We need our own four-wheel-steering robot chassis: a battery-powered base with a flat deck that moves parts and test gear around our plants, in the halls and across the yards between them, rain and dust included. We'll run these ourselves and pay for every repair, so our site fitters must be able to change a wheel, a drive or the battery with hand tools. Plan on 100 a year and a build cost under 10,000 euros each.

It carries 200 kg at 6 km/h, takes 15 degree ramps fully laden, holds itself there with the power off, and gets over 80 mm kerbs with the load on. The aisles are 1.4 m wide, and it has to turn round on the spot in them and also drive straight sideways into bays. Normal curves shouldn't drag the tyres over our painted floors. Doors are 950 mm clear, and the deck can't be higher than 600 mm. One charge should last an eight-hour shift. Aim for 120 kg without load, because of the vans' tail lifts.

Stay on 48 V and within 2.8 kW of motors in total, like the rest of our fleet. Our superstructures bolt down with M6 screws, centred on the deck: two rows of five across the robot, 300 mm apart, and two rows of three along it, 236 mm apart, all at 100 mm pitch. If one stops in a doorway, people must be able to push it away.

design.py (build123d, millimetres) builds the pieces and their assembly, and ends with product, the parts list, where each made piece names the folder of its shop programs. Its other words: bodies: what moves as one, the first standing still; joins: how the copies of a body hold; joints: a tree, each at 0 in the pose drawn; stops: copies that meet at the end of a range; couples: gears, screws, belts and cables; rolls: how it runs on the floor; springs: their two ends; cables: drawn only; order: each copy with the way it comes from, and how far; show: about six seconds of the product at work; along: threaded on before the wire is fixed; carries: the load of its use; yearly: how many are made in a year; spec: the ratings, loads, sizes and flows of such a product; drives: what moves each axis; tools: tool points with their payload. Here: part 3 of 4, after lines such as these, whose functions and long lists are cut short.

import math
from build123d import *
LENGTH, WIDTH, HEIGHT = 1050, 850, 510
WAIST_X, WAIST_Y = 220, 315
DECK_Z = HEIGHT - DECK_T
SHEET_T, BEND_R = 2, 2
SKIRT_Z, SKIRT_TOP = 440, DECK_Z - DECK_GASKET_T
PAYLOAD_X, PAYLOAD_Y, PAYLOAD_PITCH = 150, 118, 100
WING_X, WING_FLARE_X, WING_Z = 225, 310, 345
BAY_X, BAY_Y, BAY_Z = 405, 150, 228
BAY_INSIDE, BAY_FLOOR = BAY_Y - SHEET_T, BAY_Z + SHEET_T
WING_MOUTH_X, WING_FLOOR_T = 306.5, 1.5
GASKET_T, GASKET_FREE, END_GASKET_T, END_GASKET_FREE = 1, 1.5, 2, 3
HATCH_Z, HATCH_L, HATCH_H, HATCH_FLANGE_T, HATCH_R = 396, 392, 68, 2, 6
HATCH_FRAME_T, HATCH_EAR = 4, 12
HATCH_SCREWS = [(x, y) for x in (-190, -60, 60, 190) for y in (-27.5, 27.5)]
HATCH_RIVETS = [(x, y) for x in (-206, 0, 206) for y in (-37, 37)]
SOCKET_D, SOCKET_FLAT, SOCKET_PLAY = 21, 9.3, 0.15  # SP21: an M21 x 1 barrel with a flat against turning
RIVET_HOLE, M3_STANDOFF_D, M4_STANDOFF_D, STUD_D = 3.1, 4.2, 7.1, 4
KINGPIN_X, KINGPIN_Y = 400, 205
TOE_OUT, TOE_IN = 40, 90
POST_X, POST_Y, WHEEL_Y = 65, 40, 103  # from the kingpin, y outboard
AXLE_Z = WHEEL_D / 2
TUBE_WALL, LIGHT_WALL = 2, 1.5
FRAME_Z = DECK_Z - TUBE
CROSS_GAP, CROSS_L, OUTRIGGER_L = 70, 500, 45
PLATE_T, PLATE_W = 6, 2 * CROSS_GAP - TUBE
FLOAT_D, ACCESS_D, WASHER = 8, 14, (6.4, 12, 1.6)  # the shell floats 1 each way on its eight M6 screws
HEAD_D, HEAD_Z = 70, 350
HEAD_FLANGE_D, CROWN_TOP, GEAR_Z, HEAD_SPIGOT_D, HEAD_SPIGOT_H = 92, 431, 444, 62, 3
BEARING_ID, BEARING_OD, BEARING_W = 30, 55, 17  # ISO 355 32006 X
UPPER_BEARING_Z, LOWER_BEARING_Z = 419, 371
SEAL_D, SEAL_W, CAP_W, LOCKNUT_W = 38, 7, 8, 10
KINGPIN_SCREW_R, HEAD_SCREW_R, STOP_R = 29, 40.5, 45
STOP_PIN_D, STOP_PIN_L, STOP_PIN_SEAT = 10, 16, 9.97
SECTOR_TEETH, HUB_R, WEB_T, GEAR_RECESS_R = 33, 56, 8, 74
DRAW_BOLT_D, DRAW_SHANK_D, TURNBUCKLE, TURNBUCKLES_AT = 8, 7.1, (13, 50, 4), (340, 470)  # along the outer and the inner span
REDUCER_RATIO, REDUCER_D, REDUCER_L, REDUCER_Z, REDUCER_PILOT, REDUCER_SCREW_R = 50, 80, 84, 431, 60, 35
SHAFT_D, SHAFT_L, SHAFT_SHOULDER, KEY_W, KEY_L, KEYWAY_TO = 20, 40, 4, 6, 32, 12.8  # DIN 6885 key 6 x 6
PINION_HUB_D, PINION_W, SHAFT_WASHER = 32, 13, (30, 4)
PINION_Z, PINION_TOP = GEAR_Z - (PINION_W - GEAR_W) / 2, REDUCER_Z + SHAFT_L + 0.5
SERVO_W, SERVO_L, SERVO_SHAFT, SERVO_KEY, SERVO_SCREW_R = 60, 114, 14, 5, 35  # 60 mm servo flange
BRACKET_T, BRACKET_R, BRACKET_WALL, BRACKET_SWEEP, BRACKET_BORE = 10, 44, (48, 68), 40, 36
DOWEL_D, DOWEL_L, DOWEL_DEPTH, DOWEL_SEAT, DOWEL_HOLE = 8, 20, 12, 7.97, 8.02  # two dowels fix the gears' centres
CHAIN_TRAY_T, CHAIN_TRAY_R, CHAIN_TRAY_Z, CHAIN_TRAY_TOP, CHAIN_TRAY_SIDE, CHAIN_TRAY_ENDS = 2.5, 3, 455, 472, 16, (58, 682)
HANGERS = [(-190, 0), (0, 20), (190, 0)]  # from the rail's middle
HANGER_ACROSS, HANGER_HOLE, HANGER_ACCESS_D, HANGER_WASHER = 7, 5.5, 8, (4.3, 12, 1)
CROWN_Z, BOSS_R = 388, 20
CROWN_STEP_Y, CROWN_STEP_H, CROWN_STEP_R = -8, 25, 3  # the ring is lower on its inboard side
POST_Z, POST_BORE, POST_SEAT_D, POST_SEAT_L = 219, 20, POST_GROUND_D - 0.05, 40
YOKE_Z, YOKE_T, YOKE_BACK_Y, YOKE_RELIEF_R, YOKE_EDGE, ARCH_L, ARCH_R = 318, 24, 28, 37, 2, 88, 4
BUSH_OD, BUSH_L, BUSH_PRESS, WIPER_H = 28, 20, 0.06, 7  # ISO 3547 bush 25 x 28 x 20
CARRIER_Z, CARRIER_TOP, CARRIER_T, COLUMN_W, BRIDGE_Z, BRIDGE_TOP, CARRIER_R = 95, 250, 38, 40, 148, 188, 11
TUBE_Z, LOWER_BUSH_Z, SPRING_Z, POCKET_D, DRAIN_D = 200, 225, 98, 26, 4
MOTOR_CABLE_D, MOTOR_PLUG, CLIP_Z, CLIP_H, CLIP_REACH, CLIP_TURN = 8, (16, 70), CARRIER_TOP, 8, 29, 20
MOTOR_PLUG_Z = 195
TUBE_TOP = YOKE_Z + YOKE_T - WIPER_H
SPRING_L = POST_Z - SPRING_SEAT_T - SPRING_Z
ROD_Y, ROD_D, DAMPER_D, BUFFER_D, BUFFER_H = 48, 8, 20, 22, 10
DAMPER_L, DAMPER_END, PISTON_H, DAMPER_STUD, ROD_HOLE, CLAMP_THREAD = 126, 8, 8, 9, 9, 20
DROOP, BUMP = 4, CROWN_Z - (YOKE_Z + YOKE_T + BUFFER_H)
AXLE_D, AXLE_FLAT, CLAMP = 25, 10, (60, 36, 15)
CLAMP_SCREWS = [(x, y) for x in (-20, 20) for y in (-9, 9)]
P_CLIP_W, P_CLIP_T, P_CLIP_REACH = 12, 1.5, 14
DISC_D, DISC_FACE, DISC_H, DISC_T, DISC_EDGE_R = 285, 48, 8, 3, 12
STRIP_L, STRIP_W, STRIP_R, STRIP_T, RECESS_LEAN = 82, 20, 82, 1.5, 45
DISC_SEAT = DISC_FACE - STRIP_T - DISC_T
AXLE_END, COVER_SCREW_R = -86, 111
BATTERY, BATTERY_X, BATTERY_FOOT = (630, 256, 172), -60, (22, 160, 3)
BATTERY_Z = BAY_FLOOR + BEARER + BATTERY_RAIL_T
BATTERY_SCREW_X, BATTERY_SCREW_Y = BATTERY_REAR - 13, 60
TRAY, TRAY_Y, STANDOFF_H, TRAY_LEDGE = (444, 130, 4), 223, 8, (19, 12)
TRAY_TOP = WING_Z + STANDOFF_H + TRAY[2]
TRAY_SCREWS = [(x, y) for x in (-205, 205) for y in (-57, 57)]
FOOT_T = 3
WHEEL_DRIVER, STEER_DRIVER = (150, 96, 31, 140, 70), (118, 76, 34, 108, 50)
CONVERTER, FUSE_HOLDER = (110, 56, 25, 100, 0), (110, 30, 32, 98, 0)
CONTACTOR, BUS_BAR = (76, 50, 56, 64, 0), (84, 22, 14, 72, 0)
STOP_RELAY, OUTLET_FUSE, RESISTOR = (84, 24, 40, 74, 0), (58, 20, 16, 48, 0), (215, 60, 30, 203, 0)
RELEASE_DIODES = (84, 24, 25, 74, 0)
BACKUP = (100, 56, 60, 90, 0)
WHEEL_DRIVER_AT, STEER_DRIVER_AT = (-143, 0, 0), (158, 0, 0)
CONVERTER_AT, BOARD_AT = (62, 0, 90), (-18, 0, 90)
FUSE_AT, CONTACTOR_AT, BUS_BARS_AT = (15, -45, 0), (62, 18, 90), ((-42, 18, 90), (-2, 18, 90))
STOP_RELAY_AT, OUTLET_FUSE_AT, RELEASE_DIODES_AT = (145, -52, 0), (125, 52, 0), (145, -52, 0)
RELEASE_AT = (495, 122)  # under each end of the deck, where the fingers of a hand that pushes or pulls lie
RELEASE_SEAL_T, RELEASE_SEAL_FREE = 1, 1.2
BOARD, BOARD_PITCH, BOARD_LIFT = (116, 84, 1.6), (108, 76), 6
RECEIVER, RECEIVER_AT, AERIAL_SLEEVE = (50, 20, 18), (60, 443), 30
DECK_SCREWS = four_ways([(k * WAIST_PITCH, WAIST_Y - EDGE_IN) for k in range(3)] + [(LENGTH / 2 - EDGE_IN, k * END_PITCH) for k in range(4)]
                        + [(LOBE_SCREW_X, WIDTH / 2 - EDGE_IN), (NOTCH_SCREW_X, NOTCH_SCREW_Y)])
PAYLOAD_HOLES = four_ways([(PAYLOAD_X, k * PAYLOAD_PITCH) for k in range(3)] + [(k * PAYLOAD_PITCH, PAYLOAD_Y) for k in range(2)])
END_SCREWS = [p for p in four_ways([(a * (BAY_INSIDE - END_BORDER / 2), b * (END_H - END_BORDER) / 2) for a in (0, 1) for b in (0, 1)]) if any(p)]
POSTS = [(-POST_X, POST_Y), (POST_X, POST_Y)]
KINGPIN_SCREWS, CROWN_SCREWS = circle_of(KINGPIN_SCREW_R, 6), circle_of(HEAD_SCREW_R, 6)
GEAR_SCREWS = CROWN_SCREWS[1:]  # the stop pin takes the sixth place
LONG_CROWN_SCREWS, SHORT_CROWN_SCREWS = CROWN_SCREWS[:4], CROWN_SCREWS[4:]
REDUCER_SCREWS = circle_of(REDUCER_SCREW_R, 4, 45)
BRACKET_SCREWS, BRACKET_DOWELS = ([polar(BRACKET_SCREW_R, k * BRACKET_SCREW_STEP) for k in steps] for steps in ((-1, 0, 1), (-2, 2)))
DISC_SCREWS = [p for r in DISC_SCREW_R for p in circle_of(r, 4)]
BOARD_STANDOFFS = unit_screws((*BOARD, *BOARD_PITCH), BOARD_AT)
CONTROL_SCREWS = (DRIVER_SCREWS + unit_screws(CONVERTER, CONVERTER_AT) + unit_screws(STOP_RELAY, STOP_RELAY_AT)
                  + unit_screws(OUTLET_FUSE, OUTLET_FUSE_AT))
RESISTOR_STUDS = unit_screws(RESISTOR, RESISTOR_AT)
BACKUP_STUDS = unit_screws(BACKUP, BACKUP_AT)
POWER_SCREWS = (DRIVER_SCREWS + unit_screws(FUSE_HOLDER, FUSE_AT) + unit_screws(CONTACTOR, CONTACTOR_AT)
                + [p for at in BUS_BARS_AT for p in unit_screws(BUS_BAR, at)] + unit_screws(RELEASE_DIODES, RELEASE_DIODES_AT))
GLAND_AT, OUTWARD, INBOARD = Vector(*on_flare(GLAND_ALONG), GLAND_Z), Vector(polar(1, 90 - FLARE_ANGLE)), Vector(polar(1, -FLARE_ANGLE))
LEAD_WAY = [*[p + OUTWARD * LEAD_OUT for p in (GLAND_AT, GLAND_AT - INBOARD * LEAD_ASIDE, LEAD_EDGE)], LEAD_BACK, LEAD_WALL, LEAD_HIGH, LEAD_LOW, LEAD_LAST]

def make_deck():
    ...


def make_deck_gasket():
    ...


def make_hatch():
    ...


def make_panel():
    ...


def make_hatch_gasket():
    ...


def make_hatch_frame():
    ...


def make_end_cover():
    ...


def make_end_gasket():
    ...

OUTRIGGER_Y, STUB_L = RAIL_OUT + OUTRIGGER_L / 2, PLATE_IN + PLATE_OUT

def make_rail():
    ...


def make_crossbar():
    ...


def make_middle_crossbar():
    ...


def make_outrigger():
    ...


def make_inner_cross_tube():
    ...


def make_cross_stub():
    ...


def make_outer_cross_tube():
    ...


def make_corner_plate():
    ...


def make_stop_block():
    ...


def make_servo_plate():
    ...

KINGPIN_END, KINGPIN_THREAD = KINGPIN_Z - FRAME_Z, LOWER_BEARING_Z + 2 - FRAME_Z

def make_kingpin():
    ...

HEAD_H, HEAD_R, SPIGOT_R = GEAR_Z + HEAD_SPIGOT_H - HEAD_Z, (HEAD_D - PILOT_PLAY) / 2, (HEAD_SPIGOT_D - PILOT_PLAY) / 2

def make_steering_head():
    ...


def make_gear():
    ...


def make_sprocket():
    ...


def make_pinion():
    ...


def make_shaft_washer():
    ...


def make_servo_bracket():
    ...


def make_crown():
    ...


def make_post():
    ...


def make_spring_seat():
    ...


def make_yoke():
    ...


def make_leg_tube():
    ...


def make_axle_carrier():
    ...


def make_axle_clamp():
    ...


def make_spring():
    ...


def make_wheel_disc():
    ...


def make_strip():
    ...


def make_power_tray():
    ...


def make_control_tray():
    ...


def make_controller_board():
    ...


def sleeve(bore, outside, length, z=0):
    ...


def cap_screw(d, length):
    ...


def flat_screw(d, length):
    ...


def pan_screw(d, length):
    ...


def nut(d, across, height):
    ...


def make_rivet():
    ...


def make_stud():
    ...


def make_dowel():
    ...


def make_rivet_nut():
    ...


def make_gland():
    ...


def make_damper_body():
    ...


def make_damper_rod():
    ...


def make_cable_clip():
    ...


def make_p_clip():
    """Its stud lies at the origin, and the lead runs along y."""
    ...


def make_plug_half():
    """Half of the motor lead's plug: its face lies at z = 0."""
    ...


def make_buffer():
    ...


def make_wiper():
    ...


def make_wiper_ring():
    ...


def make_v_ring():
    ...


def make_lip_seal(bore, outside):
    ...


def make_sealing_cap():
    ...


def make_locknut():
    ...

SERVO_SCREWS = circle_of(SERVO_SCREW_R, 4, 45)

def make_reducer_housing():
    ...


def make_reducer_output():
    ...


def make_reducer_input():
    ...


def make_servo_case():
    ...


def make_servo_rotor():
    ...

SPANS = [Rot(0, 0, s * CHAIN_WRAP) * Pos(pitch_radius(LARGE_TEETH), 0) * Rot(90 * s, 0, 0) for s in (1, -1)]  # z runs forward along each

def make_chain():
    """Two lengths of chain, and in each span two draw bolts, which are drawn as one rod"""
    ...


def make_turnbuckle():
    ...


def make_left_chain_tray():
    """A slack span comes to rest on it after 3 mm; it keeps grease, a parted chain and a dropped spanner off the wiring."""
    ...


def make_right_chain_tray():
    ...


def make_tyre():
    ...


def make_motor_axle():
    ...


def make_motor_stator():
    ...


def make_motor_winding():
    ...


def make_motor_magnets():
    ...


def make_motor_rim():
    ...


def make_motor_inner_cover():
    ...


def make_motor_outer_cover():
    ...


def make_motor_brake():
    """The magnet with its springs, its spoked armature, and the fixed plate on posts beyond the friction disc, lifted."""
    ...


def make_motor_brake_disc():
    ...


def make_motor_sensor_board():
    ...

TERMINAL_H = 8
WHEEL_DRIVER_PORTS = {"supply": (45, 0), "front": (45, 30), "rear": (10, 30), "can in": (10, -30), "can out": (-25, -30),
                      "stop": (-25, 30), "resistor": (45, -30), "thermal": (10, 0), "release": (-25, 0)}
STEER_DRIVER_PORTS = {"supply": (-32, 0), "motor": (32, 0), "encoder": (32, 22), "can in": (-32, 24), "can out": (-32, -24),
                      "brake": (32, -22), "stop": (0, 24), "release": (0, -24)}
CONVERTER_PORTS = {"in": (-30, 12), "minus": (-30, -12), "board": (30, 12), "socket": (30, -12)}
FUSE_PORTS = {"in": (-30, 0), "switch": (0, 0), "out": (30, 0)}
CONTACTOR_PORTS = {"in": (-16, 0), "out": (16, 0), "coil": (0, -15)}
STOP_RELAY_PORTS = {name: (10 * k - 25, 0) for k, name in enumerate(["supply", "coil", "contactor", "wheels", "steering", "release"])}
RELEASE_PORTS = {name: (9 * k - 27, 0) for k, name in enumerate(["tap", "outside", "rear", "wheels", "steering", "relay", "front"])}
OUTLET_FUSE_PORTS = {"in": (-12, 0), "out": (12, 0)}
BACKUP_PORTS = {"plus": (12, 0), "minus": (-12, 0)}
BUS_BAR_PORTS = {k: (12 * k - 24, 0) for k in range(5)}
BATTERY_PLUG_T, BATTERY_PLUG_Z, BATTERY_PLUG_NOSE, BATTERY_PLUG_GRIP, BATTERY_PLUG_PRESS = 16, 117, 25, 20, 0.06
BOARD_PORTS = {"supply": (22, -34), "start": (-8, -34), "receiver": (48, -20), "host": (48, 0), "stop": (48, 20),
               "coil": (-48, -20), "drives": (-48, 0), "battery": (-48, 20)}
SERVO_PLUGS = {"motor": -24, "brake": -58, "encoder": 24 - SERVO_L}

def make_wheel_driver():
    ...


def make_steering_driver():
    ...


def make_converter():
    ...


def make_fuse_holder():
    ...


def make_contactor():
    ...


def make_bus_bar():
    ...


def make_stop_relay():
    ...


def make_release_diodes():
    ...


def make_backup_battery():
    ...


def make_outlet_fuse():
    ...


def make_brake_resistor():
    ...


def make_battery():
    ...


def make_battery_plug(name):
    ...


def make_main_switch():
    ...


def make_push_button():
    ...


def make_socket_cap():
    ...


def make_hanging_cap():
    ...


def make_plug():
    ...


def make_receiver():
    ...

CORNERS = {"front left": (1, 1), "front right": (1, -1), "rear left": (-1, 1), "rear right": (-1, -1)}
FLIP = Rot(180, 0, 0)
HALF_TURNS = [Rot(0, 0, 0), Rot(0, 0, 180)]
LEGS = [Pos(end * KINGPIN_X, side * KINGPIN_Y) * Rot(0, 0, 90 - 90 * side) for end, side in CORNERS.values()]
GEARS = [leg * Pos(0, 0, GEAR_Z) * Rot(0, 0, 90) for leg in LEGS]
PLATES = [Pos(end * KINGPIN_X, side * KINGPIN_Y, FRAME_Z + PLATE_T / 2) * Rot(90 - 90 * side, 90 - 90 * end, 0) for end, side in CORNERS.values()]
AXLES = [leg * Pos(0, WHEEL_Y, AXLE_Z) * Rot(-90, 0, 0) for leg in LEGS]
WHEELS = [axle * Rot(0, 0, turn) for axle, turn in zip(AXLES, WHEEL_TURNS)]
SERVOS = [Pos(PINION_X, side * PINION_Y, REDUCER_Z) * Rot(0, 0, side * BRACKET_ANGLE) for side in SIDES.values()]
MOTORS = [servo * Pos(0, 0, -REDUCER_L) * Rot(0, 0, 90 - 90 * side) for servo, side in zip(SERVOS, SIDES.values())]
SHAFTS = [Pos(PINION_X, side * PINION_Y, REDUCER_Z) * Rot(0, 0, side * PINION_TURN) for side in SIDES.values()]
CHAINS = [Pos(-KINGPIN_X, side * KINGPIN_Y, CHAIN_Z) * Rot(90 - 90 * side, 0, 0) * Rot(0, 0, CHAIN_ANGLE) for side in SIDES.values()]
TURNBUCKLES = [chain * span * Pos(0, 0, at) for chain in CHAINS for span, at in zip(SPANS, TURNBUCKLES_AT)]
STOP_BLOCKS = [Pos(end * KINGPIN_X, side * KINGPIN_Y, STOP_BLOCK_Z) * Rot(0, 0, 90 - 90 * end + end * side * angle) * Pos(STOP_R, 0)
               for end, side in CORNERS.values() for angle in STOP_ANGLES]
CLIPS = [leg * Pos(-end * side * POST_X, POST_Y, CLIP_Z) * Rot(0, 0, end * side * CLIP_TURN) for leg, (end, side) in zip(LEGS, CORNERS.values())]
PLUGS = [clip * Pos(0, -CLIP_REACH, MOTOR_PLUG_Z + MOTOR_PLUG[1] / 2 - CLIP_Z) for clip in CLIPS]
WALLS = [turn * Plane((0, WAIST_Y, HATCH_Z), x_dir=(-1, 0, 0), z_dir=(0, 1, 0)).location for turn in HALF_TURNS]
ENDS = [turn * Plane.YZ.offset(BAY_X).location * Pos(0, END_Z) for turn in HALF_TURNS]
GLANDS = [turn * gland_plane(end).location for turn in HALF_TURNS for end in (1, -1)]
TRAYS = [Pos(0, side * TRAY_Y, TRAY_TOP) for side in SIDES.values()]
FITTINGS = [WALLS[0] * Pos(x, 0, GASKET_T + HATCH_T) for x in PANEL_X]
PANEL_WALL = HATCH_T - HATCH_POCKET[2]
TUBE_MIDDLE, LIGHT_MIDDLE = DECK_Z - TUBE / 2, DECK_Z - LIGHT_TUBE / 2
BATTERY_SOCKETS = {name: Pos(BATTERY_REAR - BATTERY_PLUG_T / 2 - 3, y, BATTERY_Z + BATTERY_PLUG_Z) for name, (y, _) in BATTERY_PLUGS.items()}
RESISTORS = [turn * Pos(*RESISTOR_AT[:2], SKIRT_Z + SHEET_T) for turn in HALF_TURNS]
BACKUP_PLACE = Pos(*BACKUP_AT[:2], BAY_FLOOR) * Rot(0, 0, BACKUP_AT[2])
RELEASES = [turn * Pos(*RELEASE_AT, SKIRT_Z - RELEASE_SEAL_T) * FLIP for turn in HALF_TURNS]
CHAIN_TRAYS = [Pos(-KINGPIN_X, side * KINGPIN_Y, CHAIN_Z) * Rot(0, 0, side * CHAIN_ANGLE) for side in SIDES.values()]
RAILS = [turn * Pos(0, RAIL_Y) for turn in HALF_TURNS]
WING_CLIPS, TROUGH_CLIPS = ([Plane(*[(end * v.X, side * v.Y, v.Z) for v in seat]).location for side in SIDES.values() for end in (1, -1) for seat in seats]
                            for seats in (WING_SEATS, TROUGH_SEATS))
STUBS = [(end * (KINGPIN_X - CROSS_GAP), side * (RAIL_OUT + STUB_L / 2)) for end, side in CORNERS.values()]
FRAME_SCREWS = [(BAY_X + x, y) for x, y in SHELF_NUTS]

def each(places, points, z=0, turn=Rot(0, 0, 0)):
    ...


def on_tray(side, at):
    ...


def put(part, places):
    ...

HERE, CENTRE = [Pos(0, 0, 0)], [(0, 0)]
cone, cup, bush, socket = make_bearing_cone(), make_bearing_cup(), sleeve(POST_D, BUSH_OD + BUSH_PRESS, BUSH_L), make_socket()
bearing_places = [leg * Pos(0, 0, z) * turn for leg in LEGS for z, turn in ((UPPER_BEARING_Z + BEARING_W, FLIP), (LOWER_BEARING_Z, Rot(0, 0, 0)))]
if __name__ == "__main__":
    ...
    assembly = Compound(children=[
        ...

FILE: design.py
        *put(sleeve(4, M4_STANDOFF_D, STANDOFF_H), each(TRAYS, TRAY_SCREWS, WING_Z - TRAY_TOP)),  # Tray standoff
        *put(make_hatch_frame(), each(WALLS, CENTRE, -SHEET_T - HATCH_FRAME_T)),  # Hatch frame
        *put(make_rivet(), each(WALLS, HATCH_RIVETS)),  # Frame rivet
        *put(make_gland(), GLANDS),  # Gland
        *put(nut(16, 24, 5), each(GLANDS, CENTRE, -SHEET_T - 5)),  # Gland nut
        *put(make_stud(), each(WING_CLIPS, CENTRE, -WING_FLOOR_T) + each(TROUGH_CLIPS, CENTRE, -SHEET_T)),  # Clip stud
        *put(make_p_clip(), WING_CLIPS + TROUGH_CLIPS),  # P-clip
        *put(nut(4, 7, 3.2), each(WING_CLIPS + TROUGH_CLIPS, CENTRE, P_CLIP_T)),  # Clip nut
        *put(make_rail(), each(RAILS, CENTRE, TUBE_MIDDLE)),  # Rail
        *put(make_crossbar(), each(HALF_TURNS, [(PAYLOAD_X, 0)], LIGHT_MIDDLE, Rot(0, 0, 90))),  # Crossbar
        *put(make_middle_crossbar(), each(HERE, CENTRE, LIGHT_MIDDLE, Rot(0, 0, 90))),  # Middle crossbar
        *put(make_outrigger(), each(HALF_TURNS, [(s * PAYLOAD_X, OUTRIGGER_Y) for s in (1, -1)], LIGHT_MIDDLE, Rot(0, 0, 90))),  # Outrigger
        *put(make_inner_cross_tube(), each(HALF_TURNS, [(KINGPIN_X - CROSS_GAP, 0)], TUBE_MIDDLE, Rot(0, 0, 90))),  # Inner cross tube
        *put(make_outer_cross_tube(), each(HALF_TURNS, [(KINGPIN_X + CROSS_GAP, 0)], TUBE_MIDDLE, Rot(0, 0, 90))),  # Outer cross tube
        *put(make_servo_plate(), PLATES[:2]),  # Servo plate
        *put(make_corner_plate(), PLATES),  # Corner plate
        *put(make_cross_stub(), each(HERE, STUBS, TUBE_MIDDLE, Rot(0, 0, 90))),  # Cross stub
        *put(make_stop_block(), STOP_BLOCKS),  # Stop block
        *put(make_rivet_nut(), each(HERE, PAYLOAD_HOLES, DECK_Z)),  # Payload nut
        *put(sleeve(*WASHER), each(HALF_TURNS, FRAME_SCREWS, FRAME_Z + TUBE_WALL)),  # Frame washer
        *put(cap_screw(6, 16), each(HALF_TURNS, FRAME_SCREWS, FRAME_Z + TUBE_WALL + WASHER[2])),  # Frame screw
        *put(make_kingpin(), each(LEGS, CENTRE, FRAME_Z)),  # Kingpin

        *put(cap_screw(8, 16), each(LEGS, KINGPIN_SCREWS, FRAME_Z + PLATE_T)),  # Kingpin screw
        *put(cone, bearing_places),  # Bearing cone
        *put(cup, bearing_places),  # Bearing cup
        *put(make_locknut(), each(LEGS, CENTRE, LOWER_BEARING_Z - LOCKNUT_W)),  # Locknut
        *put(make_steering_head(), each(LEGS, CENTRE, HEAD_Z)),  # Steering head
        *put(make_lip_seal(SEAL_D, BEARING_OD), each(LEGS, CENTRE, HEAD_Z + HEAD_H - 1 - SEAL_W)),  # Head seal
        *put(make_sealing_cap(), each(LEGS, CENTRE, HEAD_Z + 1)),  # Head cap
        *put(make_gear(), GEARS[:2]),  # Gear
        *put(make_sprocket(), GEARS[2:]),  # Sprocket
        *put(flat_screw(6, 20), each(GEARS, GEAR_SCREWS, WEB_T)),  # Gear screw
        *put(sleeve(0, STOP_PIN_D, STOP_PIN_L), each(GEARS, [(STOP_R, 0)])),  # Stop pin
        *put(make_servo_bracket(), SERVOS),  # Servo bracket
        *put(make_dowel(), each(SERVOS, BRACKET_DOWELS, FRAME_Z - DOWEL_DEPTH - REDUCER_Z)),  # Bracket dowel
        *put(cap_screw(8, 25), each(SERVOS, BRACKET_SCREWS, FRAME_Z + PLATE_T - REDUCER_Z)),  # Bracket screw
        *put(make_reducer_housing(), SERVOS),  # Reducer housing
        *put(make_reducer_output(), SHAFTS),  # Reducer output
        *put(make_reducer_input(), SERVOS),  # Reducer input
        *put(flat_screw(6, 20), each(SERVOS, REDUCER_SCREWS, BRACKET_T)),  # Reducer screw
        *put(make_servo_case(), MOTORS),  # Servo case
        *put(make_servo_rotor(), each(SERVOS, CENTRE, -REDUCER_L)),  # Servo rotor
        *put(cap_screw(4, 16), each(MOTORS, SERVO_SCREWS, -7, FLIP)),  # Servo screw
        *put(make_pinion(), each(SHAFTS, CENTRE, PINION_Z - REDUCER_Z)),  # Pinion
        *put(make_shaft_washer(), each(SHAFTS, CENTRE, PINION_TOP + SHAFT_WASHER[1] - REDUCER_Z)),  # Shaft washer
        *put(flat_screw(6, 16), each(SHAFTS, CENTRE, PINION_TOP + SHAFT_WASHER[1] - REDUCER_Z)),  # Shaft screw
        *put(make_chain(), CHAINS),  # Chain
        *put(make_turnbuckle(), TURNBUCKLES),  # Turnbuckle
        *put(nut(DRAW_BOLT_D, *TURNBUCKLE[::2]), [at * turn * Pos(0, 0, TURNBUCKLE[1] / 2) for at in TURNBUCKLES for turn in (Rot(0, 0, 20), FLIP)]),  # Turnbuckle nut
        *put(make_left_chain_tray(), CHAIN_TRAYS[:1]),  # Left chain tray
        *put(make_right_chain_tray(), CHAIN_TRAYS[1:]),  # Right chain tray
        *put(nut(4, HANGER_ACROSS, FRAME_Z - CHAIN_TRAY_Z), each(RAILS, HANGERS, CHAIN_TRAY_Z)),  # Hanger
        *put(sleeve(*HANGER_WASHER), each(RAILS, HANGERS, CHAIN_TRAY_Z - CHAIN_TRAY_T, FLIP)),  # Hanger washer
        *put(pan_screw(4, 12), each(RAILS, HANGERS, CHAIN_TRAY_Z - CHAIN_TRAY_T - HANGER_WASHER[2], FLIP)),  # Lower hanger screw
        *put(cap_screw(4, 10), each(RAILS, HANGERS, FRAME_Z + TUBE_WALL)),  # Upper hanger screw
        *put(make_v_ring(), each(LEGS, CENTRE, CROWN_TOP)),  # V-ring
        *put(make_crown(), each(LEGS, CENTRE, CROWN_Z)),  # Crown
        *put(cap_screw(6, 55), each(LEGS, LONG_CROWN_SCREWS, CROWN_Z, FLIP)),  # Crown screw
        *put(cap_screw(6, 30), each(LEGS, SHORT_CROWN_SCREWS, CROWN_Z + CROWN_STEP_H, FLIP)),  # Short crown screw
        *put(make_post(), each(LEGS, POSTS, POST_Z)),  # Post
        *put(make_spring_seat(), each(LEGS, POSTS, POST_Z)),  # Spring seat
        *put(make_damper_body(), each(LEGS, [(0, ROD_Y)], BRIDGE_TOP)),  # Damper body
        *put(make_damper_rod(), each(LEGS, [(0, ROD_Y)], CROWN_Z)),  # Damper rod
        *put(make_buffer(), each(LEGS, [(0, ROD_Y)], YOKE_Z + YOKE_T)),  # Bump buffer
        *put(make_yoke(), each(LEGS, CENTRE, YOKE_Z)),  # Yoke
        *put(make_wiper(), each(LEGS, POSTS, TUBE_TOP)),  # Wiper
        *put(make_wiper_ring(), each(LEGS, POSTS, TUBE_TOP + WIPER_H)),  # Wiper ring
        *put(make_leg_tube(), each(LEGS, POSTS, TUBE_Z)),  # Leg tube
        *put(bush, each(LEGS, POSTS, TUBE_TOP - BUSH_L)),  # Upper bush
        *put(bush, each(LEGS, POSTS, LOWER_BUSH_Z)),  # Lower bush
        *put(make_cable_clip(), CLIPS),  # Cable clip
        *put(make_plug_half(), each(PLUGS, CENTRE, 0, FLIP)),  # Motor plug
        *put(make_plug_half(), PLUGS),  # Motor socket
        *put(make_spring(), each(LEGS, POSTS, SPRING_Z)),  # Spring
        *put(make_axle_carrier(), each(LEGS, [(0, POST_Y)], AXLE_Z)),  # Axle carrier
        *put(make_axle_clamp(), each(LEGS, [(0, POST_Y)], AXLE_Z - AXLE_FLAT)),  # Axle clamp
        *put(cap_screw(8, 30), each(LEGS, [(x, POST_Y + y) for x, y in CLAMP_SCREWS], AXLE_Z - AXLE_FLAT - CLAMP[2], FLIP)),  # Clamp screw
        *put(make_motor_axle(), AXLES),  # Motor axle
        *put(make_motor_stator(), AXLES),  # Motor stator
        *put(make_motor_winding(), AXLES),  # Motor winding
        *put(make_motor_sensor_board(), AXLES),  # Motor sensor board
        *put(make_motor_brake(), AXLES),  # Motor brake
        *put(sleeve(AXLE_D, 33.6, 15, -31), AXLES),  # Inboard inner ring
        *put(sleeve(20, 28.6, 14, 18), AXLES),  # Outboard inner ring
        *put(sleeve(33.7, 52, 15, -31), WHEELS),  # Inboard outer ring
        *put(sleeve(28.7, 47, 14, 18), WHEELS),  # Outboard outer ring
        *put(make_lip_seal(AXLE_D, 47), each(WHEELS, CENTRE, -31, FLIP)),  # Motor seal
        *put(make_motor_brake_disc(), WHEELS),  # Motor brake disc
        *put(make_motor_magnets(), WHEELS),  # Motor magnet ring
        *put(make_motor_rim(), WHEELS),  # Motor rim
        *put(make_motor_inner_cover(), WHEELS),  # Motor inner cover
        *put(make_motor_outer_cover(), WHEELS),  # Motor outer cover
        *put(make_tyre(), WHEELS),  # Tyre
        *put(make_wheel_disc(), each(WHEELS, CENTRE, DISC_FACE)),  # Wheel disc
        *put(flat_screw(3, 10), each(WHEELS, DISC_SCREWS, DISC_FACE - STRIP_T)),  # Disc screw
        *put(make_strip(), [wheel * Rot(0, 0, 90 * k) * Pos(STRIP_R, 0, DISC_FACE) for wheel in WHEELS for k in range(4)]),  # Strip
        *put(make_battery(), [Pos(BATTERY_X, 0, BATTERY_Z)]),  # Battery
        *put(cap_screw(8, 16), each(HERE, [(BATTERY_SCREW_X, s * BATTERY_SCREW_Y) for s in (1, -1)], BATTERY_Z + BATTERY_FOOT[2])),  # Battery screw
        *put(make_battery_plug("power"), [BATTERY_SOCKETS["power"]]),  # Power plug
        *put(make_battery_plug("data"), [BATTERY_SOCKETS["data"]]),  # Data plug
        *put(make_battery_plug("charge"), [BATTERY_SOCKETS["charge"]]),  # Charge plug
        *put(make_brake_resistor(), RESISTORS),  # Brake resistor
        *put(nut(4, 7, 3.2), each(HALF_TURNS, RESISTOR_STUDS, SKIRT_Z + SHEET_T + FOOT_T)),  # Resistor nut
        *put(make_stud(), each(HERE, BACKUP_STUDS, BAY_Z)),  # Backup stud
        *put(make_backup_battery(), [BACKUP_PLACE]),  # Backup battery
        *put(nut(4, 7, 3.2), each(HERE, BACKUP_STUDS, BAY_FLOOR + FOOT_T)),  # Backup nut
        *put(make_push_button(), RELEASES),  # Release button
        *put(sleeve(22, 25, RELEASE_SEAL_FREE), each(RELEASES, CENTRE, -RELEASE_SEAL_FREE)),  # Release seal
        *put(nut(22, 26, 4), each(RELEASES, CENTRE, -RELEASE_SEAL_T - SHEET_T - 4)),  # Release nut
        *put(make_control_tray(), TRAYS[:1]),  # Control tray
        *put(make_power_tray(), TRAYS[1:]),  # Power tray
        *put(cap_screw(4, 10), each(TRAYS, TRAY_SCREWS)),  # Tray screw
        *put(make_wheel_driver(), [on_tray(k, WHEEL_DRIVER_AT) for k in (0, 1)]),  # Wheel driver
        *put(make_steering_driver(), [on_tray(k, STEER_DRIVER_AT) for k in (0, 1)]),  # Steering driver
        *put(make_converter(), [on_tray(0, CONVERTER_AT)]),  # Converter
        *put(make_stop_relay(), [on_tray(0, STOP_RELAY_AT)]),  # Stop relay
        *put(make_outlet_fuse(), [on_tray(0, OUTLET_FUSE_AT)]),  # Outlet fuse
        *put(make_fuse_holder(), [on_tray(1, FUSE_AT)]),  # Fuse holder
        *put(make_contactor(), [on_tray(1, CONTACTOR_AT)]),  # Contactor
        *put(make_bus_bar(), [on_tray(1, BUS_BARS_AT[0])]),  # Bus bar
        *put(make_bus_bar(), [on_tray(1, BUS_BARS_AT[1])]),  # Fuse bar
        *put(make_release_diodes(), [on_tray(1, RELEASE_DIODES_AT)]),  # Release diodes
        *put(cap_screw(4, 8), each(TRAYS[:1], CONTROL_SCREWS, FOOT_T) + each(TRAYS[1:], POWER_SCREWS, FOOT_T)),  # Unit screw
        *put(sleeve(3, M3_STANDOFF_D, BOARD_LIFT + TRAY[2]), each(TRAYS[:1], BOARD_STANDOFFS, -TRAY[2])),  # Board standoff
        *put(make_controller_board(), [on_tray(0, BOARD_AT) * Pos(0, 0, BOARD_LIFT)]),  # Controller board
        *put(pan_screw(3, 6), each(TRAYS[:1], BOARD_STANDOFFS, BOARD_LIFT + BOARD[2])),  # Board screw
        *put(make_hatch_gasket(), each(WALLS, CENTRE, GASKET_T - GASKET_FREE)),  # Hatch gasket
        *put(make_panel(), each(WALLS[:1], CENTRE, GASKET_T)),  # Panel
        *put(make_hatch(), each(WALLS[1:], CENTRE, GASKET_T)),  # Hatch
        *put(pan_screw(4, 10), each(WALLS, HATCH_SCREWS, GASKET_T + HATCH_FLANGE_T)),  # Hatch screw
        *put(make_main_switch(), FITTINGS[:1]),  # Main switch
        *put(make_push_button(), FITTINGS[1:2]),  # Start button
        *put(nut(22, 26, 4), each(FITTINGS[:2], CENTRE, -PANEL_WALL - 4)),  # Button nut
        *put(socket, FITTINGS[2:5]),  # Signal socket
        *put(socket, FITTINGS[5:]),  # Charge socket
        *put(nut(SOCKET_D, 25, 4), each(FITTINGS[2:], CENTRE, -PANEL_WALL - 4)),  # Socket nut
        *put(make_socket_cap(), FITTINGS[3:4]),  # Bridge cap
        *put(make_socket_cap(), FITTINGS[4:5]),  # Socket cap
        *put(make_hanging_cap(), [FITTINGS[k] * Rot(0, 0, -35) for k in (2, 5)]),  # Hanging cap
        *put(make_plug(), FITTINGS[2:3]),  # Receiver plug
        *put(make_hanging_cap(), each(FITTINGS[2:3], CENTRE, 24)),  # Plug cap
        *put(make_receiver(), [WALLS[0] * Pos(-RECEIVER_AT[0], RECEIVER_AT[1] - HATCH_Z)]),  # Receiver
        *put(make_end_gasket(), each(ENDS, CENTRE, END_GASKET_T - END_GASKET_FREE)),  # End gasket
        *put(make_end_cover(), each(ENDS, CENTRE, END_GASKET_T)),  # End cover
        *put(pan_screw(4, 10), each(ENDS, END_SCREWS, END_GASKET_T + SHEET_T)),  # End screw
        *put(make_deck_gasket(), [Pos(0, 0, SKIRT_TOP)]),  # Deck gasket
        *put(make_deck(), [Pos(0, 0, DECK_Z)]),  # Deck
        *put(flat_screw(4, 12), each(HERE, DECK_SCREWS, HEIGHT)),  # Deck screw
    ])


# ================================================================ cables
def run(d, corners, body="frame"):
    """Stations of a cable that turns at each corner with a radius of 3.4 diameters."""
    points = [Vector(p) for p in corners]
    ways = [(b - a).normalized() for a, b in zip(points, points[1:])]
    stations = [(points[0], ways[0])]
    for corner, before, after in zip(points[1:], ways, ways[1:]):
        lead = 3.4 * d * math.tan(math.radians(before.get_angle(after) / 2))
        stations += [(corner - before * lead, before), (corner + after * lead, after)]
    stations.append((points[-1], ways[-1]))
    return [[body, [round(v, 1) for v in p], [round(v, 3) for v in way]] for p, way in stations]


def cable(d, colour, *corners):
    return {"d": d, "finish": colour + " rubber", "through": run(d, corners)}


def port(side, at, unit, ports, name):
    return (on_tray(side, at) * Pos(*ports[name], unit[2] + TERMINAL_H)).position


def rise(point, z):
    """Up from a terminal to the height z."""
    return point, Vector(point.X, point.Y, z)


def drop(z, point):
    return rise(point, z)[::-1]


def wheel_port(side, name):
    return port(side, WHEEL_DRIVER_AT, WHEEL_DRIVER, WHEEL_DRIVER_PORTS, name)


def steer_port(side, name):
    return port(side, STEER_DRIVER_AT, STEER_DRIVER, STEER_DRIVER_PORTS, name)


def converter_port(name):
    return port(0, CONVERTER_AT, CONVERTER, CONVERTER_PORTS, name)


def fuse_port(name):
    return port(1, FUSE_AT, FUSE_HOLDER, FUSE_PORTS, name)


def contactor_port(name):
    return port(1, CONTACTOR_AT, CONTACTOR, CONTACTOR_PORTS, name)


def relay_port(name):
    return port(0, STOP_RELAY_AT, STOP_RELAY, STOP_RELAY_PORTS, name)


def release_port(name):
    return port(1, RELEASE_DIODES_AT, RELEASE_DIODES, RELEASE_PORTS, name)


def backup_port(name):
    return (BACKUP_PLACE * Pos(*BACKUP_PORTS[name], BACKUP[2] + TERMINAL_H)).position


def outlet_port(name):
    return port(0, OUTLET_FUSE_AT, OUTLET_FUSE, OUTLET_FUSE_PORTS, name)


def bar_port(pole, stud):
    return port(1, BUS_BARS_AT[pole == "plus"], BUS_BAR, BUS_BAR_PORTS, stud)


def board_port(name):
    return (on_tray(0, BOARD_AT) * Pos(*BOARD_PORTS[name], BOARD_LIFT + BOARD[2])).position


def from_battery(name, z, aside=0):
    """Up from a plug on the pack's rear face to the height z, and forward over the pack."""
    top = (BATTERY_SOCKETS[name] * Pos(0, aside, BATTERY_PLUG_GRIP)).position
    return *rise(top, z), Vector(-WAIST_X, top.Y, z)


def from_panel(k, inward, aside=0):
    """From the back of a panel fitting, straight inward."""
    back = (FITTINGS[k] * Pos(aside, 0, -30 if k < 2 else -24)).position
    return back, back - Vector(0, inward, 0)


def panel_lead(k, d, colour, z, *rest, aside=0):
    back, corner = from_panel(k, 4 * d, aside)
    return cable(d, colour, back, *rise(corner, z), *rest)


def round_notch(end, side, inset, z, height):
    """Off a lobe's floor at the height z, round the notch, and down to a height below the chain trays."""
    return (end * WAIST_X, side * (WAIST_Y - inset), z), (end * (WAIST_X - 35), side * (WAIST_Y - inset), height)


def resistor_lead(side, name, d, aside, height):
    """The resistor's own lead, or its thermal switch's, from its end to its side's wheel driver."""
    place = RESISTORS[1 - side]
    end, corner = ((place * Pos(9.5 - RESISTOR[3] / 2 - out, aside, 10)).position for out in (0, 25))
    notch = round_notch(math.copysign(1, end.X), math.copysign(1, end.Y), 12 + aside, end.Z, height)
    return cable(d, "white", end, corner, *notch, *drop(height, wheel_port(side, name)))


def release_lead(k, name, height):
    """From a release button, on the lobe's floor round the outside of the steering head, to the diodes."""
    way, floor, (x, y) = 1 - 2 * k, SKIRT_Z + SHEET_T + 2, RELEASE_AT
    back = (RELEASES[k] * Pos(0, 0, -30)).position
    outside = [(way * u, way * v, floor) for u, v in ((x + 10, y + 70), (x + 10, WAIST_Y), (WAIST_X + 45, WAIST_Y))]
    return cable(4, "grey", *rise(back, back.Z + 30), *outside, *round_notch(way, way, 35, floor, height), *drop(height, release_port(name)))


def servo_cable(side, name, d, out, z):
    plug, corner = ((MOTORS[side] * Pos(0, -SERVO_W / 2 - 12 - way, SERVO_PLUGS[name])).position for way in (0, out))
    return cable(d, "green" if name == "encoder" else "orange", plug, *rise(corner, z), *drop(z, steer_port(side, name)))


def motor_cables(corner):
    """The motor's tail from the axle to the plug on the inner tube; and the lead from there by four clips and the gland to the wheel driver.

    Only the arch between the plug and the last clip moves. It is 172 long, stands under the steering head, inboard of the posts, and swings round
    the steering axis: over all steering and travel it bends no tighter than R 27, twists by under 20 degrees, and stays 35 from the tyre.
    At full bump the clipped length stays 20 from the wheel and 6 from the yoke.
    """
    end, side = CORNERS[corner]
    d, leg = MOTOR_CABLE_D, corner + " leg"

    def here(points):
        return [(end * p[0], side * p[1], p[2]) for p in map(tuple, points)]

    axle_y, (plug_x, plug_y, _) = KINGPIN_Y + WHEEL_Y + AXLE_END, PLUGS[0].position
    tail = [(KINGPIN_X, axle_y, AXLE_Z), (KINGPIN_X, axle_y - 45, AXLE_Z), (plug_x, axle_y - 45, AXLE_Z), (plug_x, plug_y, MOTOR_PLUG_Z - 18),
            (plug_x, plug_y, MOTOR_PLUG_Z)]
    arch = [(leg, (plug_x, plug_y, MOTOR_PLUG_Z + MOTOR_PLUG[1]), (0, 0, 1)), (leg, (358.5, 212.5, 304.5), (0.6, -0.3, 0.75)),
            ("frame", (408, 169.5, 301), (0.2, -0.55, -0.8))]
    inside = [GLAND_AT - OUTWARD * 40, (212, 175, 434)]
    target = wheel_port(side < 0, "front" if end > 0 else "rear")
    free = [[body, *map(list, here(station))] for body, *station in arch]
    return [{"d": d, "finish": "black rubber", "through": through}
            for through in (run(d, here(tail), leg), free + run(d, [*here(LEAD_WAY[::-1] + inside), *drop(434, target)]))]


def receiver_cables():
    """The receiver's lead to its plug, and its two aerials."""
    (x, z), half, y = RECEIVER_AT, RECEIVER[0] / 2, WAIST_Y + RECEIVER[2] / 2
    plug = (FITTINGS[2] * Pos(0, 0, 52)).position
    lead = cable(2.5, "white", (x - half, y, z), (plug.X - 8, y, z), (plug.X - 4, plug.Y + 14, z), (plug.X, plug.Y + 14, plug.Z), plug)
    aerials = []
    for k in (-3, 3):
        bend, tip = Vector(x + half + 12, y + k, z), Vector(x + half + 56 + 3 * k, y + 40, z - 52)
        sleeve_end = tip + (bend - tip).normalized() * AERIAL_SLEEVE
        aerials += [cable(1.5, "grey", (x + half, y + k, z), bend, sleeve_end), cable(2.5, "black", sleeve_end, tip)]
    return [lead, *aerials]


# ================================================================ product
def of(name, k=0, count=1):
    """The copies of a piece in the k-th group of `count`."""
    return [f"{name}-{k * count + n + 1}" for n in range(count)]


def one(name, k=0):
    return f"{name}-{k + 1}"


def made(name, material, finish):
    return {name: {"folder": name.lower().replace(" ", "_"), "material": material, "finish": finish}}


def bought(name, what, material=None, finish=None, grams=None, threads=None):
    given = {"bought": what, "material": material, "finish": finish, "grams": grams, "threads": threads}
    return {name: {key: value for key, value in given.items() if value}}


def thread(male, d, pitch, start, end, places=CENTRE):
    return [{"male": male, "d": d, "pitch": pitch, "from": [x, y, start], "to": [x, y, end]} for x, y in places]


def step(copies, way=None, travel=60):
    return {"put": copies, "from": list(way), "travel": travel} if way else {"put": copies}


def unit(name, steps, way, travel):
    """A group that is built aside, and the step that puts it in."""
    return [{"group": name, "steps": steps}, step(["@" + name], way, travel)]


TOP, BELOW = (0, 0, 1), (0, 0, -1)
GREY, DECK_GREY, BLACK = "#6d7273 paint", "#7a7b79 paint", "#1b1b1d paint"
SHEET, BILLET, STEEL, GASKET = "aluminium 5052-H32", "aluminium 6061-T6", "structural steel S355", "rubber EPDM"
HUB_MOTOR = "hub motor wheel 48 V 500 W 39 N m, with 315 x 80 tyre, magnetic encoder and 51 N m spring brake"
SERVO = "servo motor 48 V 400 W 1.27 N m, 60 mm flange, with multi-turn absolute encoder and 1.5 N m spring brake"
REDUCER = "planetary reducer 80 mm, 50:1, 110 N m, with key and output bearings for 4 kN radial"
TAPER_BEARING = "tapered roller bearing 32006 X, 30 x 55 x 17"
BUSH = "PTFE-lined bronze bush 25 x 28 x 20"
WIPER = "metal-cased rod wiper 25 x 32 x 7, with garter spring"
CHAIN = "roller chain 08B-1, 33 and 25 links, with M8 draw bolts and turnbuckles"
DAMPER = "hydraulic damper 20 x 126, stroke 45, 1000 N s/m, with rebound stop and M6 studs"
INLINE_PLUG = "inline motor plug and socket IP67, 3 x 30 A and 9 signal poles"
RIVET_NUT = ("countersunk closed-end rivet nut M6", "steel", "zinc steel", 4, thread(False, 6, 1, 0, -14))
BUTTON_NUT = ("panel nut M22 x 1", "brass", "nickel", 6, thread(False, 22, 1, 0, 4))
DRAW_THREADS = [{"male": True, "d": DRAW_BOLT_D, "pitch": 1.25, "from": list((span * Pos(0, 0, at - TURNBUCKLE[1])).position),
                 "to": list((span * Pos(0, 0, at + TURNBUCKLE[1])).position)} for span, at in zip(SPANS, TURNBUCKLES_AT)]
MOTOR_FIXED = ["Motor axle", "Motor stator", "Motor winding", "Motor sensor board", "Motor brake", "Inboard inner ring", "Outboard inner ring"]
MOTOR_TURNING = ["Motor rim", "Motor magnet ring", "Motor inner cover", "Motor outer cover", "Motor brake disc", "Motor seal",
                 "Inboard outer ring", "Outboard outer ring", "Tyre"]

pieces = {}
for names, material, finish in [
    (["Trough", "End frame", "Wing floor", "Bay wall", "Lobe floor", "Skirt half", "Shelf", "Rim", "End cover", "Battery stop"], SHEET, GREY),
    (["Bearer", "Battery sill", "Battery rail", "Rib"], "aluminium 6063-T6", GREY),
    (["Hatch", "Panel"], BILLET, GREY),
    (["Deck"], SHEET, DECK_GREY),
    (["Hatch frame", "Control tray", "Power tray"], SHEET, "aluminium"),
    (["Deck gasket"], GASKET, "black rubber"),
    (["Hatch gasket", "End gasket"], "foam", "black rubber"),
    (["Rail", "Cross stub", "Crossbar", "Middle crossbar", "Outrigger", "Inner cross tube", "Outer cross tube"], STEEL, BLACK),
    (["Servo plate", "Corner plate", "Stop block"], STEEL, BLACK),
    (["Kingpin", "Pinion", "Gear", "Sprocket"], "alloy steel 42CrMo4", "blackened steel"),
    (["Steering head", "Servo bracket", "Spring seat"], BILLET, "aluminium"),
    (["Crown", "Yoke", "Leg tube", "Axle carrier"], BILLET, "#1b1b1d anodised"),
    (["Post"], "alloy steel 42CrMo4", "chrome"),
    (["Axle clamp", "Shaft washer"], STEEL, "zinc steel"),
    (["Left chain tray", "Right chain tray"], "PP V0", "black plastic"),
    (["Spring"], "spring steel", "blackened steel"),
    (["Wheel disc"], "ASA", "#74797e plastic"),
    (["Strip"], "ASA", "#cfd0bd plastic"),
    (["Controller board"], "FR4", "green"),
]:
    for name in names:
        pieces |= made(name, material, finish)
# Every screw has a patch of medium thread locker, which is left out
for name, what in {
    "Resistor stud": "STUD M4x10", "Tray standoff": "STANDOFF M4x8", "Board standoff": "STANDOFF M3x10", "Frame rivet": "RIVET 3x6", "Gland": "GLAND M16",
    "Frame washer": "ISO7089 M6", "Frame screw": "ISO4762 M6x16", "Kingpin screw": "ISO4762 M8x16", "Gear screw": "ISO10642 M6x20",
    "Bracket screw": "ISO4762 M8x25", "Reducer screw": "ISO10642 M6x20", "Resistor nut": "ISO4032 M4",
    "Backup stud": "STUD M4x10", "Backup nut": "ISO4032 M4",
    "Servo screw": "ISO4762 M4x16", "Shaft screw": "ISO10642 M6x16", "Crown screw": "ISO4762 M6x55", "Clamp screw": "ISO4762 M8x30",
    "Disc screw": "ISO10642 M3x10", "Battery screw": "ISO4762 M8x16", "Tray screw": "ISO4762 M4x10", "Unit screw": "ISO4762 M4x8",
    "Board screw": "ISO7045 M3x6", "Hatch screw": "ISO7045 M4x10", "End screw": "ISO7045 M4x10", "Deck screw": "ISO10642 M4x12",
    "Short crown screw": "ISO4762 M6x30", "Clip stud": "STUD M4x10", "Clip nut": "ISO4032 M4",
    "Lower hanger screw": "ISO7045 M4x12", "Upper hanger screw": "ISO4762 M4x10",
}.items():
    pieces |= bought(name, what)
pieces["Deck screw"]["finish"] = "blackened steel"
pieces["Gland"]["finish"] = "nickel"

for row in [
    ("Gland nut", "gland lock nut M16 x 1.5", "brass", "nickel", 9, thread(False, 16, 1.5, 0, 5)),
    ("Payload nut", *RIVET_NUT),
    ("Shelf nut", *RIVET_NUT),
    ("Bearing cone", TAPER_BEARING, "steel", "steel", 115),
    ("Bearing cup", TAPER_BEARING, "steel", "steel", 55),
    ("Locknut", "self-locking shaft nut M30 x 1.5", "steel", "steel", 55, thread(False, 30, 1.5, 0, LOCKNUT_W)),
    ("Head seal", "radial shaft seal 38 x 55 x 7", "rubber NBR", "black rubber", 14),
    ("Head cap", "steel-cored sealing cap EC 55 x 8", "rubber NBR", "black rubber", 18),
    ("V-ring", "V-ring seal VA-90", "rubber NBR", "black rubber", 14),
    ("Reducer housing", REDUCER, "steel", "blackened steel", 1660,
     thread(False, 6, 1, 0, -14, REDUCER_SCREWS) + thread(False, 4, 0.7, -REDUCER_L, 12 - REDUCER_L, SERVO_SCREWS)),
    ("Reducer output", REDUCER, "steel", "steel", 550, thread(False, 6, 1, SHAFT_L, SHAFT_L - 16)),
    ("Reducer input", REDUCER, "steel", "steel", 160),
    ("Servo case", SERVO, "aluminium", BLACK, 1200),
    ("Servo rotor", SERVO, "steel", "steel", 420),
    ("Chain", CHAIN, "steel", "blackened steel", 900, DRAW_THREADS),
    ("Turnbuckle", CHAIN, "steel", "zinc steel", 38, thread(False, DRAW_BOLT_D, 1.25, -TURNBUCKLE[1] / 2, TURNBUCKLE[1] / 2)),
    ("Turnbuckle nut", CHAIN, "steel", "zinc steel", 3, thread(False, DRAW_BOLT_D, 1.25, 0, TURNBUCKLE[2])),
    ("Bracket dowel", "pull dowel ISO 8735 8 x 20", "steel", "steel", 7),
    ("Cable clip", "cable clip for 34 mm tube and 16 mm plug", "PA6", "black plastic", 5),
    ("P-clip", "P-clip for 8 mm cable, 12 wide, UV-stabilised", "PA6", "black plastic", 1),
    ("Hanger", "hexagon spacer M4 x 22, tapped through", "aluminium", "aluminium", 2, thread(False, 4, 0.7, 0, FRAME_Z - CHAIN_TRAY_Z)),
    ("Hanger washer", "large washer 4.3 x 12 x 1", "steel", "zinc steel", 1),
    ("Motor plug", INLINE_PLUG, "PA6", "black plastic", 14),
    ("Motor socket", INLINE_PLUG, "PA6", "black plastic", 14),
    ("Stop pin", "hardened dowel pin 10 m6 x 16", "steel", "steel", 10),
    ("Damper body", DAMPER, "steel", BLACK, 135, thread(True, 6, 1, 0, -DAMPER_STUD)),
    ("Damper rod", DAMPER, "steel", "chrome", 50, thread(True, 6, 1, 0, DAMPER_STUD)),
    ("Bump buffer", "polyurethane buffer 22 x 8.5 x 10", "TPU", "black rubber", 4),
    ("Wiper", WIPER, "rubber NBR", "black rubber", 7),
    ("Wiper ring", WIPER, "steel", "steel", 1),
    ("Upper bush", BUSH, "bronze", "bronze", 19),
    ("Lower bush", BUSH, "bronze", "bronze", 19),
    ("Motor axle", HUB_MOTOR, "steel", "steel", 410),
    ("Motor stator", HUB_MOTOR, "steel", "steel", 1770),
    ("Motor winding", HUB_MOTOR, "copper", "copper", 680),
    ("Motor sensor board", HUB_MOTOR, "FR4", "green plastic", 10),
    ("Motor brake", HUB_MOTOR, "steel", "zinc steel", 1065),
    ("Inboard inner ring", HUB_MOTOR, "steel", "steel", 45),
    ("Outboard inner ring", HUB_MOTOR, "steel", "steel", 35),
    ("Inboard outer ring", HUB_MOTOR, "steel", "steel", 85),
    ("Outboard outer ring", HUB_MOTOR, "steel", "steel", 70),
    ("Motor seal", HUB_MOTOR, "rubber NBR", "black rubber", 12),
    ("Motor brake disc", HUB_MOTOR, "bakelite", "brown plastic", 75),
    ("Motor magnet ring", HUB_MOTOR, "steel", "nickel", 840),
    ("Motor rim", HUB_MOTOR, "aluminium", BLACK, 665),
    ("Motor inner cover", HUB_MOTOR, "aluminium", BLACK, 430),
    ("Motor outer cover", HUB_MOTOR, "aluminium", BLACK, 445, thread(False, 3, 0.5, DISC_SEAT, DISC_SEAT - 9.5, DISC_SCREWS)),
    ("Tyre", HUB_MOTOR, "rubber NR", "black rubber", 1050),
    ("Battery", "LiFePO4 battery 48 V 100 Ah with management board, protection, thermistors, plug sockets and fused 30 A charge port", "steel", "#24456e paint", 37000),
    ("Power plug", "keyed battery plug, 2 poles, 120 A, touch-proof", "PC", "grey plastic", 70),
    ("Charge plug", "keyed battery plug, 2 poles, 45 A, touch-proof", "PC", "#c4161c plastic", 25),
    ("Data plug", "keyed plug, 4 poles", "PA6", "black plastic", 12),
    ("Wheel driver", "dual hub servo driver 48 V, 2 x 15 A, 30 A peak, with STO, separately fed brake outputs, brake release input, "
     "15 A chopper with thermal switch input, CAN", "aluminium", BLACK, 420),
    ("Steering driver", "servo driver 48 V 11 A, 33 A peak, with STO, separately fed brake output, brake release input, CAN", "aluminium", BLACK, 300),
    ("Brake resistor", "aluminium-housed braking resistor 4 ohm 300 W, with thermal switch that opens at 100 C", "aluminium", "aluminium", 560),
    ("Release diodes", "diode module 2 x 5 A 100 V with 3 A fuse and terminals", "PA6", "green plastic", 60),
    ("Backup battery", "lithium-ion backup battery 48 V 1 Ah with protection, 3 A fuse and charger, which charges and feeds over the same two wires",
     "PC", "grey plastic", 500),
    ("Release button", "flush push button 22 mm, spring return, IP67, 60 V 5 A", "PC", "black plastic", 20, thread(True, 22, 1, 0, -16)),
    ("Release seal", "panel seal for a 22 mm button, 1.2 thick", "rubber NBR", "black rubber", 0.2),
    ("Release nut", *BUTTON_NUT),
    ("Stop relay", "safety relay with force-guided make and break contacts 60 V 6 A and feedback input, coil 12 V 1.5 W", "PA6", "yellow plastic", 130),
    ("Converter", "DC converter 48 V to 12 V 150 W with input fuse", "aluminium", "aluminium", 250),
    ("Outlet fuse", "blade fuse holder with 10 A fuse", "PA6", "black plastic", 20),
    ("Fuse holder", "finger-safe fuse holder with 100 A 58 V fuse and 10 A tap", "PA6", "black plastic", 110),
    ("Contactor", "contactor 48 V 150 A with terminal covers, precharge module and mirror contact, coil 12 V 4 W", "PA6", "white plastic", 350),
    ("Bus bar", "finger-safe bus bar block 150 A with five terminals", "PA6", "blue plastic", 80),
    ("Fuse bar", "finger-safe bus bar block 150 A with four 58 V branch fuses, 2 x 40 A and 2 x 20 A", "PA6", "red plastic", 90),
    ("Main switch", "latching stop and main switch 22 mm, lit red, 48 V 10 A", "PC", "#c4161c plastic", 25, thread(True, 22, 1, 0, -16)),
    ("Start button", "push button 22 mm, lit green, 12 V", "PC", "#62b56f plastic", 20, thread(True, 22, 1, 0, -16)),
    ("Button nut", *BUTTON_NUT),
    ("Signal socket", "panel socket SP21, 7 poles, 15 A", "PA6", "#23457f plastic", 18, thread(True, SOCKET_D, 1, 0, -14) + thread(True, SOCKET_D, 1, 3, 14)),
    ("Charge socket", "panel socket SP21, 2 poles, 30 A", "PA6", "black plastic", 18, thread(True, SOCKET_D, 1, 0, -14)),
    ("Socket nut", "panel nut M21 x 1", "PA6", "black plastic", 2, thread(False, SOCKET_D, 1, 0, 4)),
    ("Socket cap", "screw cap for SP21 socket", "PA6", "#23457f plastic", 6, thread(False, SOCKET_D, 1, 4, 14)),
    ("Bridge cap", "screw cap for SP21 socket, with a bridge on two poles", "PA6", "#23457f plastic", 8, thread(False, SOCKET_D, 1, 4, 14)),
    ("Hanging cap", "dust cap with strap for SP21 socket", "TPE", "#23457f plastic", 6),
    ("Plug cap", "dust cap with strap for SP21 plug", "TPE", "black plastic", 6),
    ("Receiver plug", "cable plug SP21, 7 poles", "PA6", "#2d5596 plastic", 25, thread(False, SOCKET_D, 1, 4, 14)),
    ("Receiver", "radio receiver 2.4 GHz, 5 V, S.BUS", "ABS", "black plastic", 15),
]:
    pieces |= bought(*row)
pieces["Kingpin"]["threads"] = thread(True, 30, 1.5, KINGPIN_END, KINGPIN_THREAD)

bodies, joints, couples, drives, stops, springs, joins = {"frame": []}, [], [], [], [], [], []
head_steps, leg_steps, servo_steps = [], [], []
for k, (corner, (end, side)) in enumerate(CORNERS.items()):
    head, leg, wheel, out = corner + " head", corner + " leg", corner + " wheel", (0, side, 0)
    x, y = end * KINGPIN_X, side * KINGPIN_Y
    gear = one("Gear" if end > 0 else "Sprocket", k % 2)
    upper, lower = ([one("Bearing cone", 2 * k + n), one("Bearing cup", 2 * k + n)] for n in (0, 1))
    damper = [one("Damper body", k), one("Damper rod", k)]
    bodies[head] = [gear, damper[1], *[one(n, k) for n in ("Steering head", "Head seal", "Head cap", "V-ring", "Stop pin", "Crown")],
                    *[c for n in ("Bearing cup", "Post", "Spring seat", "Spring", "Short crown screw") for c in of(n, k, 2)],
                    *of("Gear screw", k, 5), *of("Crown screw", k, 4)]
    bodies[leg] = [*[one(n, k) for n in ["Axle carrier", "Yoke", "Bump buffer", "Axle clamp", "Cable clip", "Motor plug", "Motor socket", *MOTOR_FIXED]],
                   damper[0], *of("Clamp screw", k, 4), *[c for n in ("Wiper", "Wiper ring", "Leg tube", "Upper bush", "Lower bush") for c in of(n, k, 2)]]
    bodies[wheel] = [*[one(n, k) for n in [*MOTOR_TURNING, "Wheel disc"]], *of("Disc screw", k, 8), *of("Strip", k, 4)]
    joints += [
        {"name": corner + " steering", "type": "hinge", "on": "frame", "moves": head, "at": [x, y, GEAR_Z], "axis": [0, 0, -end * side], "range": [-TOE_OUT, TOE_IN]},
        {"name": corner + " suspension", "type": "slide", "on": head, "moves": leg, "at": [x, y + side * POST_Y, YOKE_Z], "axis": [0, 0, 1], "range": [-DROOP, BUMP]},
        {"name": wheel, "type": "hinge", "on": leg, "moves": wheel, "at": [x, y + side * WHEEL_Y, AXLE_Z], "axis": [0, 1, 0]}]
    stops += [{"joint": corner + " suspension", "at": BUMP, "between": [one("Bump buffer", k), one("Crown", k)]},
              {"joint": corner + " suspension", "at": -DROOP, "between": damper}]
    drives.append({"joint": wheel, "by": [one("Motor stator", k), one("Motor magnet ring", k)], "rated": 39, "peak": 90, "speed": 728, "brake": True})
    for n, (u, v) in enumerate(POSTS):
        post, tube = one("Post", 2 * k + n), one("Leg tube", 2 * k + n)
        at = [x + side * u, y + side * v]
        springs.append({"copy": one("Spring", 2 * k + n), "from": [leg, [*at, SPRING_Z]], "to": [head, [*at, SPRING_Z + SPRING_L]]})
        # Posts and tubes are pressed in wet with retaining compound
        joins += [[a, b, "press"] for a, b in ((post, one("Crown", k)), (one("Spring seat", 2 * k + n), post), (tube, one("Yoke", k)), (tube, one("Axle carrier", k)))]
        joins += [[one(name, 2 * k + n), seat, "press"] for name, seat in (("Wiper", one("Yoke", k)), ("Upper bush", tube), ("Lower bush", tube))]
    joins += [[c, one("Steering head", k), "press"] for c in (upper[1], lower[1], one("Head seal", k), one("Head cap", k), one("V-ring", k))]
    joins.append([one("Stop pin", k), gear, "press"])  # with retaining compound
    joins.append([one("Bump buffer", k), one("Yoke", k), "glue"])
    # The clip is a band that its own screw draws tight
    joins += [[one("Cable clip", k), c, "clamp"] for c in (one("Leg tube", 2 * k + (end * side < 0)), one("Motor socket", k))]
    plate, rail, stub = one("Corner plate", k), one("Rail", side < 0), one("Cross stub", k)
    joins += [[plate, c, "weld"] for c in (rail, stub, one("Outer cross tube", end < 0), *of("Stop block", k, 2))] + [[stub, rail, "weld"]]
    joins += [[strip, one("Wheel disc", k), "glue"] for strip in of("Strip", k, 4)]
    head_steps += unit(head, [
        step(of("Steering head", k)), step(upper, TOP), step(of("Head seal", k), TOP), step([gear], TOP), step(of("Stop pin", k), TOP),
        step(of("Gear screw", k, 5), TOP), step(of("Kingpin", k), TOP, 130), step(lower, BELOW), step(of("Locknut", k), BELOW),
        step(of("Head cap", k), BELOW)], BELOW, 60)
    leg_steps += [
        step(of("V-ring", k), BELOW, 110),
        {"group": corner + " crown", "steps": [step(of("Crown", k)), step(of("Post", k, 2), BELOW), step(of("Spring seat", k, 2), BELOW)]},
        {"put": [f"@{corner} crown"], "path": [[0, 0, -95], [0, 20 * side, 0], [0, 0, -115]]},
        step(of("Crown screw", k, 4) + of("Short crown screw", k, 2), BELOW, 205),
        *unit(corner + " slider", [
            step(of("Yoke", k)), step(of("Leg tube", k, 2), BELOW), step(of("Upper bush", k, 2), TOP), step(of("Lower bush", k, 2), BELOW),
            step(of("Cable clip", k), BELOW, 90), *unit(corner + " carrier", [step(of("Axle carrier", k)), step(damper, TOP, 90)], BELOW, 220),
            step(of("Spring", k, 2), TOP, 260), *[step([one("Wiper", n), one("Wiper ring", n)], TOP) for n in (2 * k, 2 * k + 1)],
            step(of("Bump buffer", k), TOP, 80)], BELOW, 200),
        step([one(n, k) for n in MOTOR_FIXED + MOTOR_TURNING], BELOW, 230), step(of("Axle clamp", k), BELOW, 150), step(of("Clamp screw", k, 4), BELOW, 150),
        step([one("Motor plug", k), one("Motor socket", k)], BELOW, 190),
        step(of("Wheel disc", k), out, 100), step(of("Disc screw", k, 8), out, 100), step(of("Strip", k, 4), out, 100)]
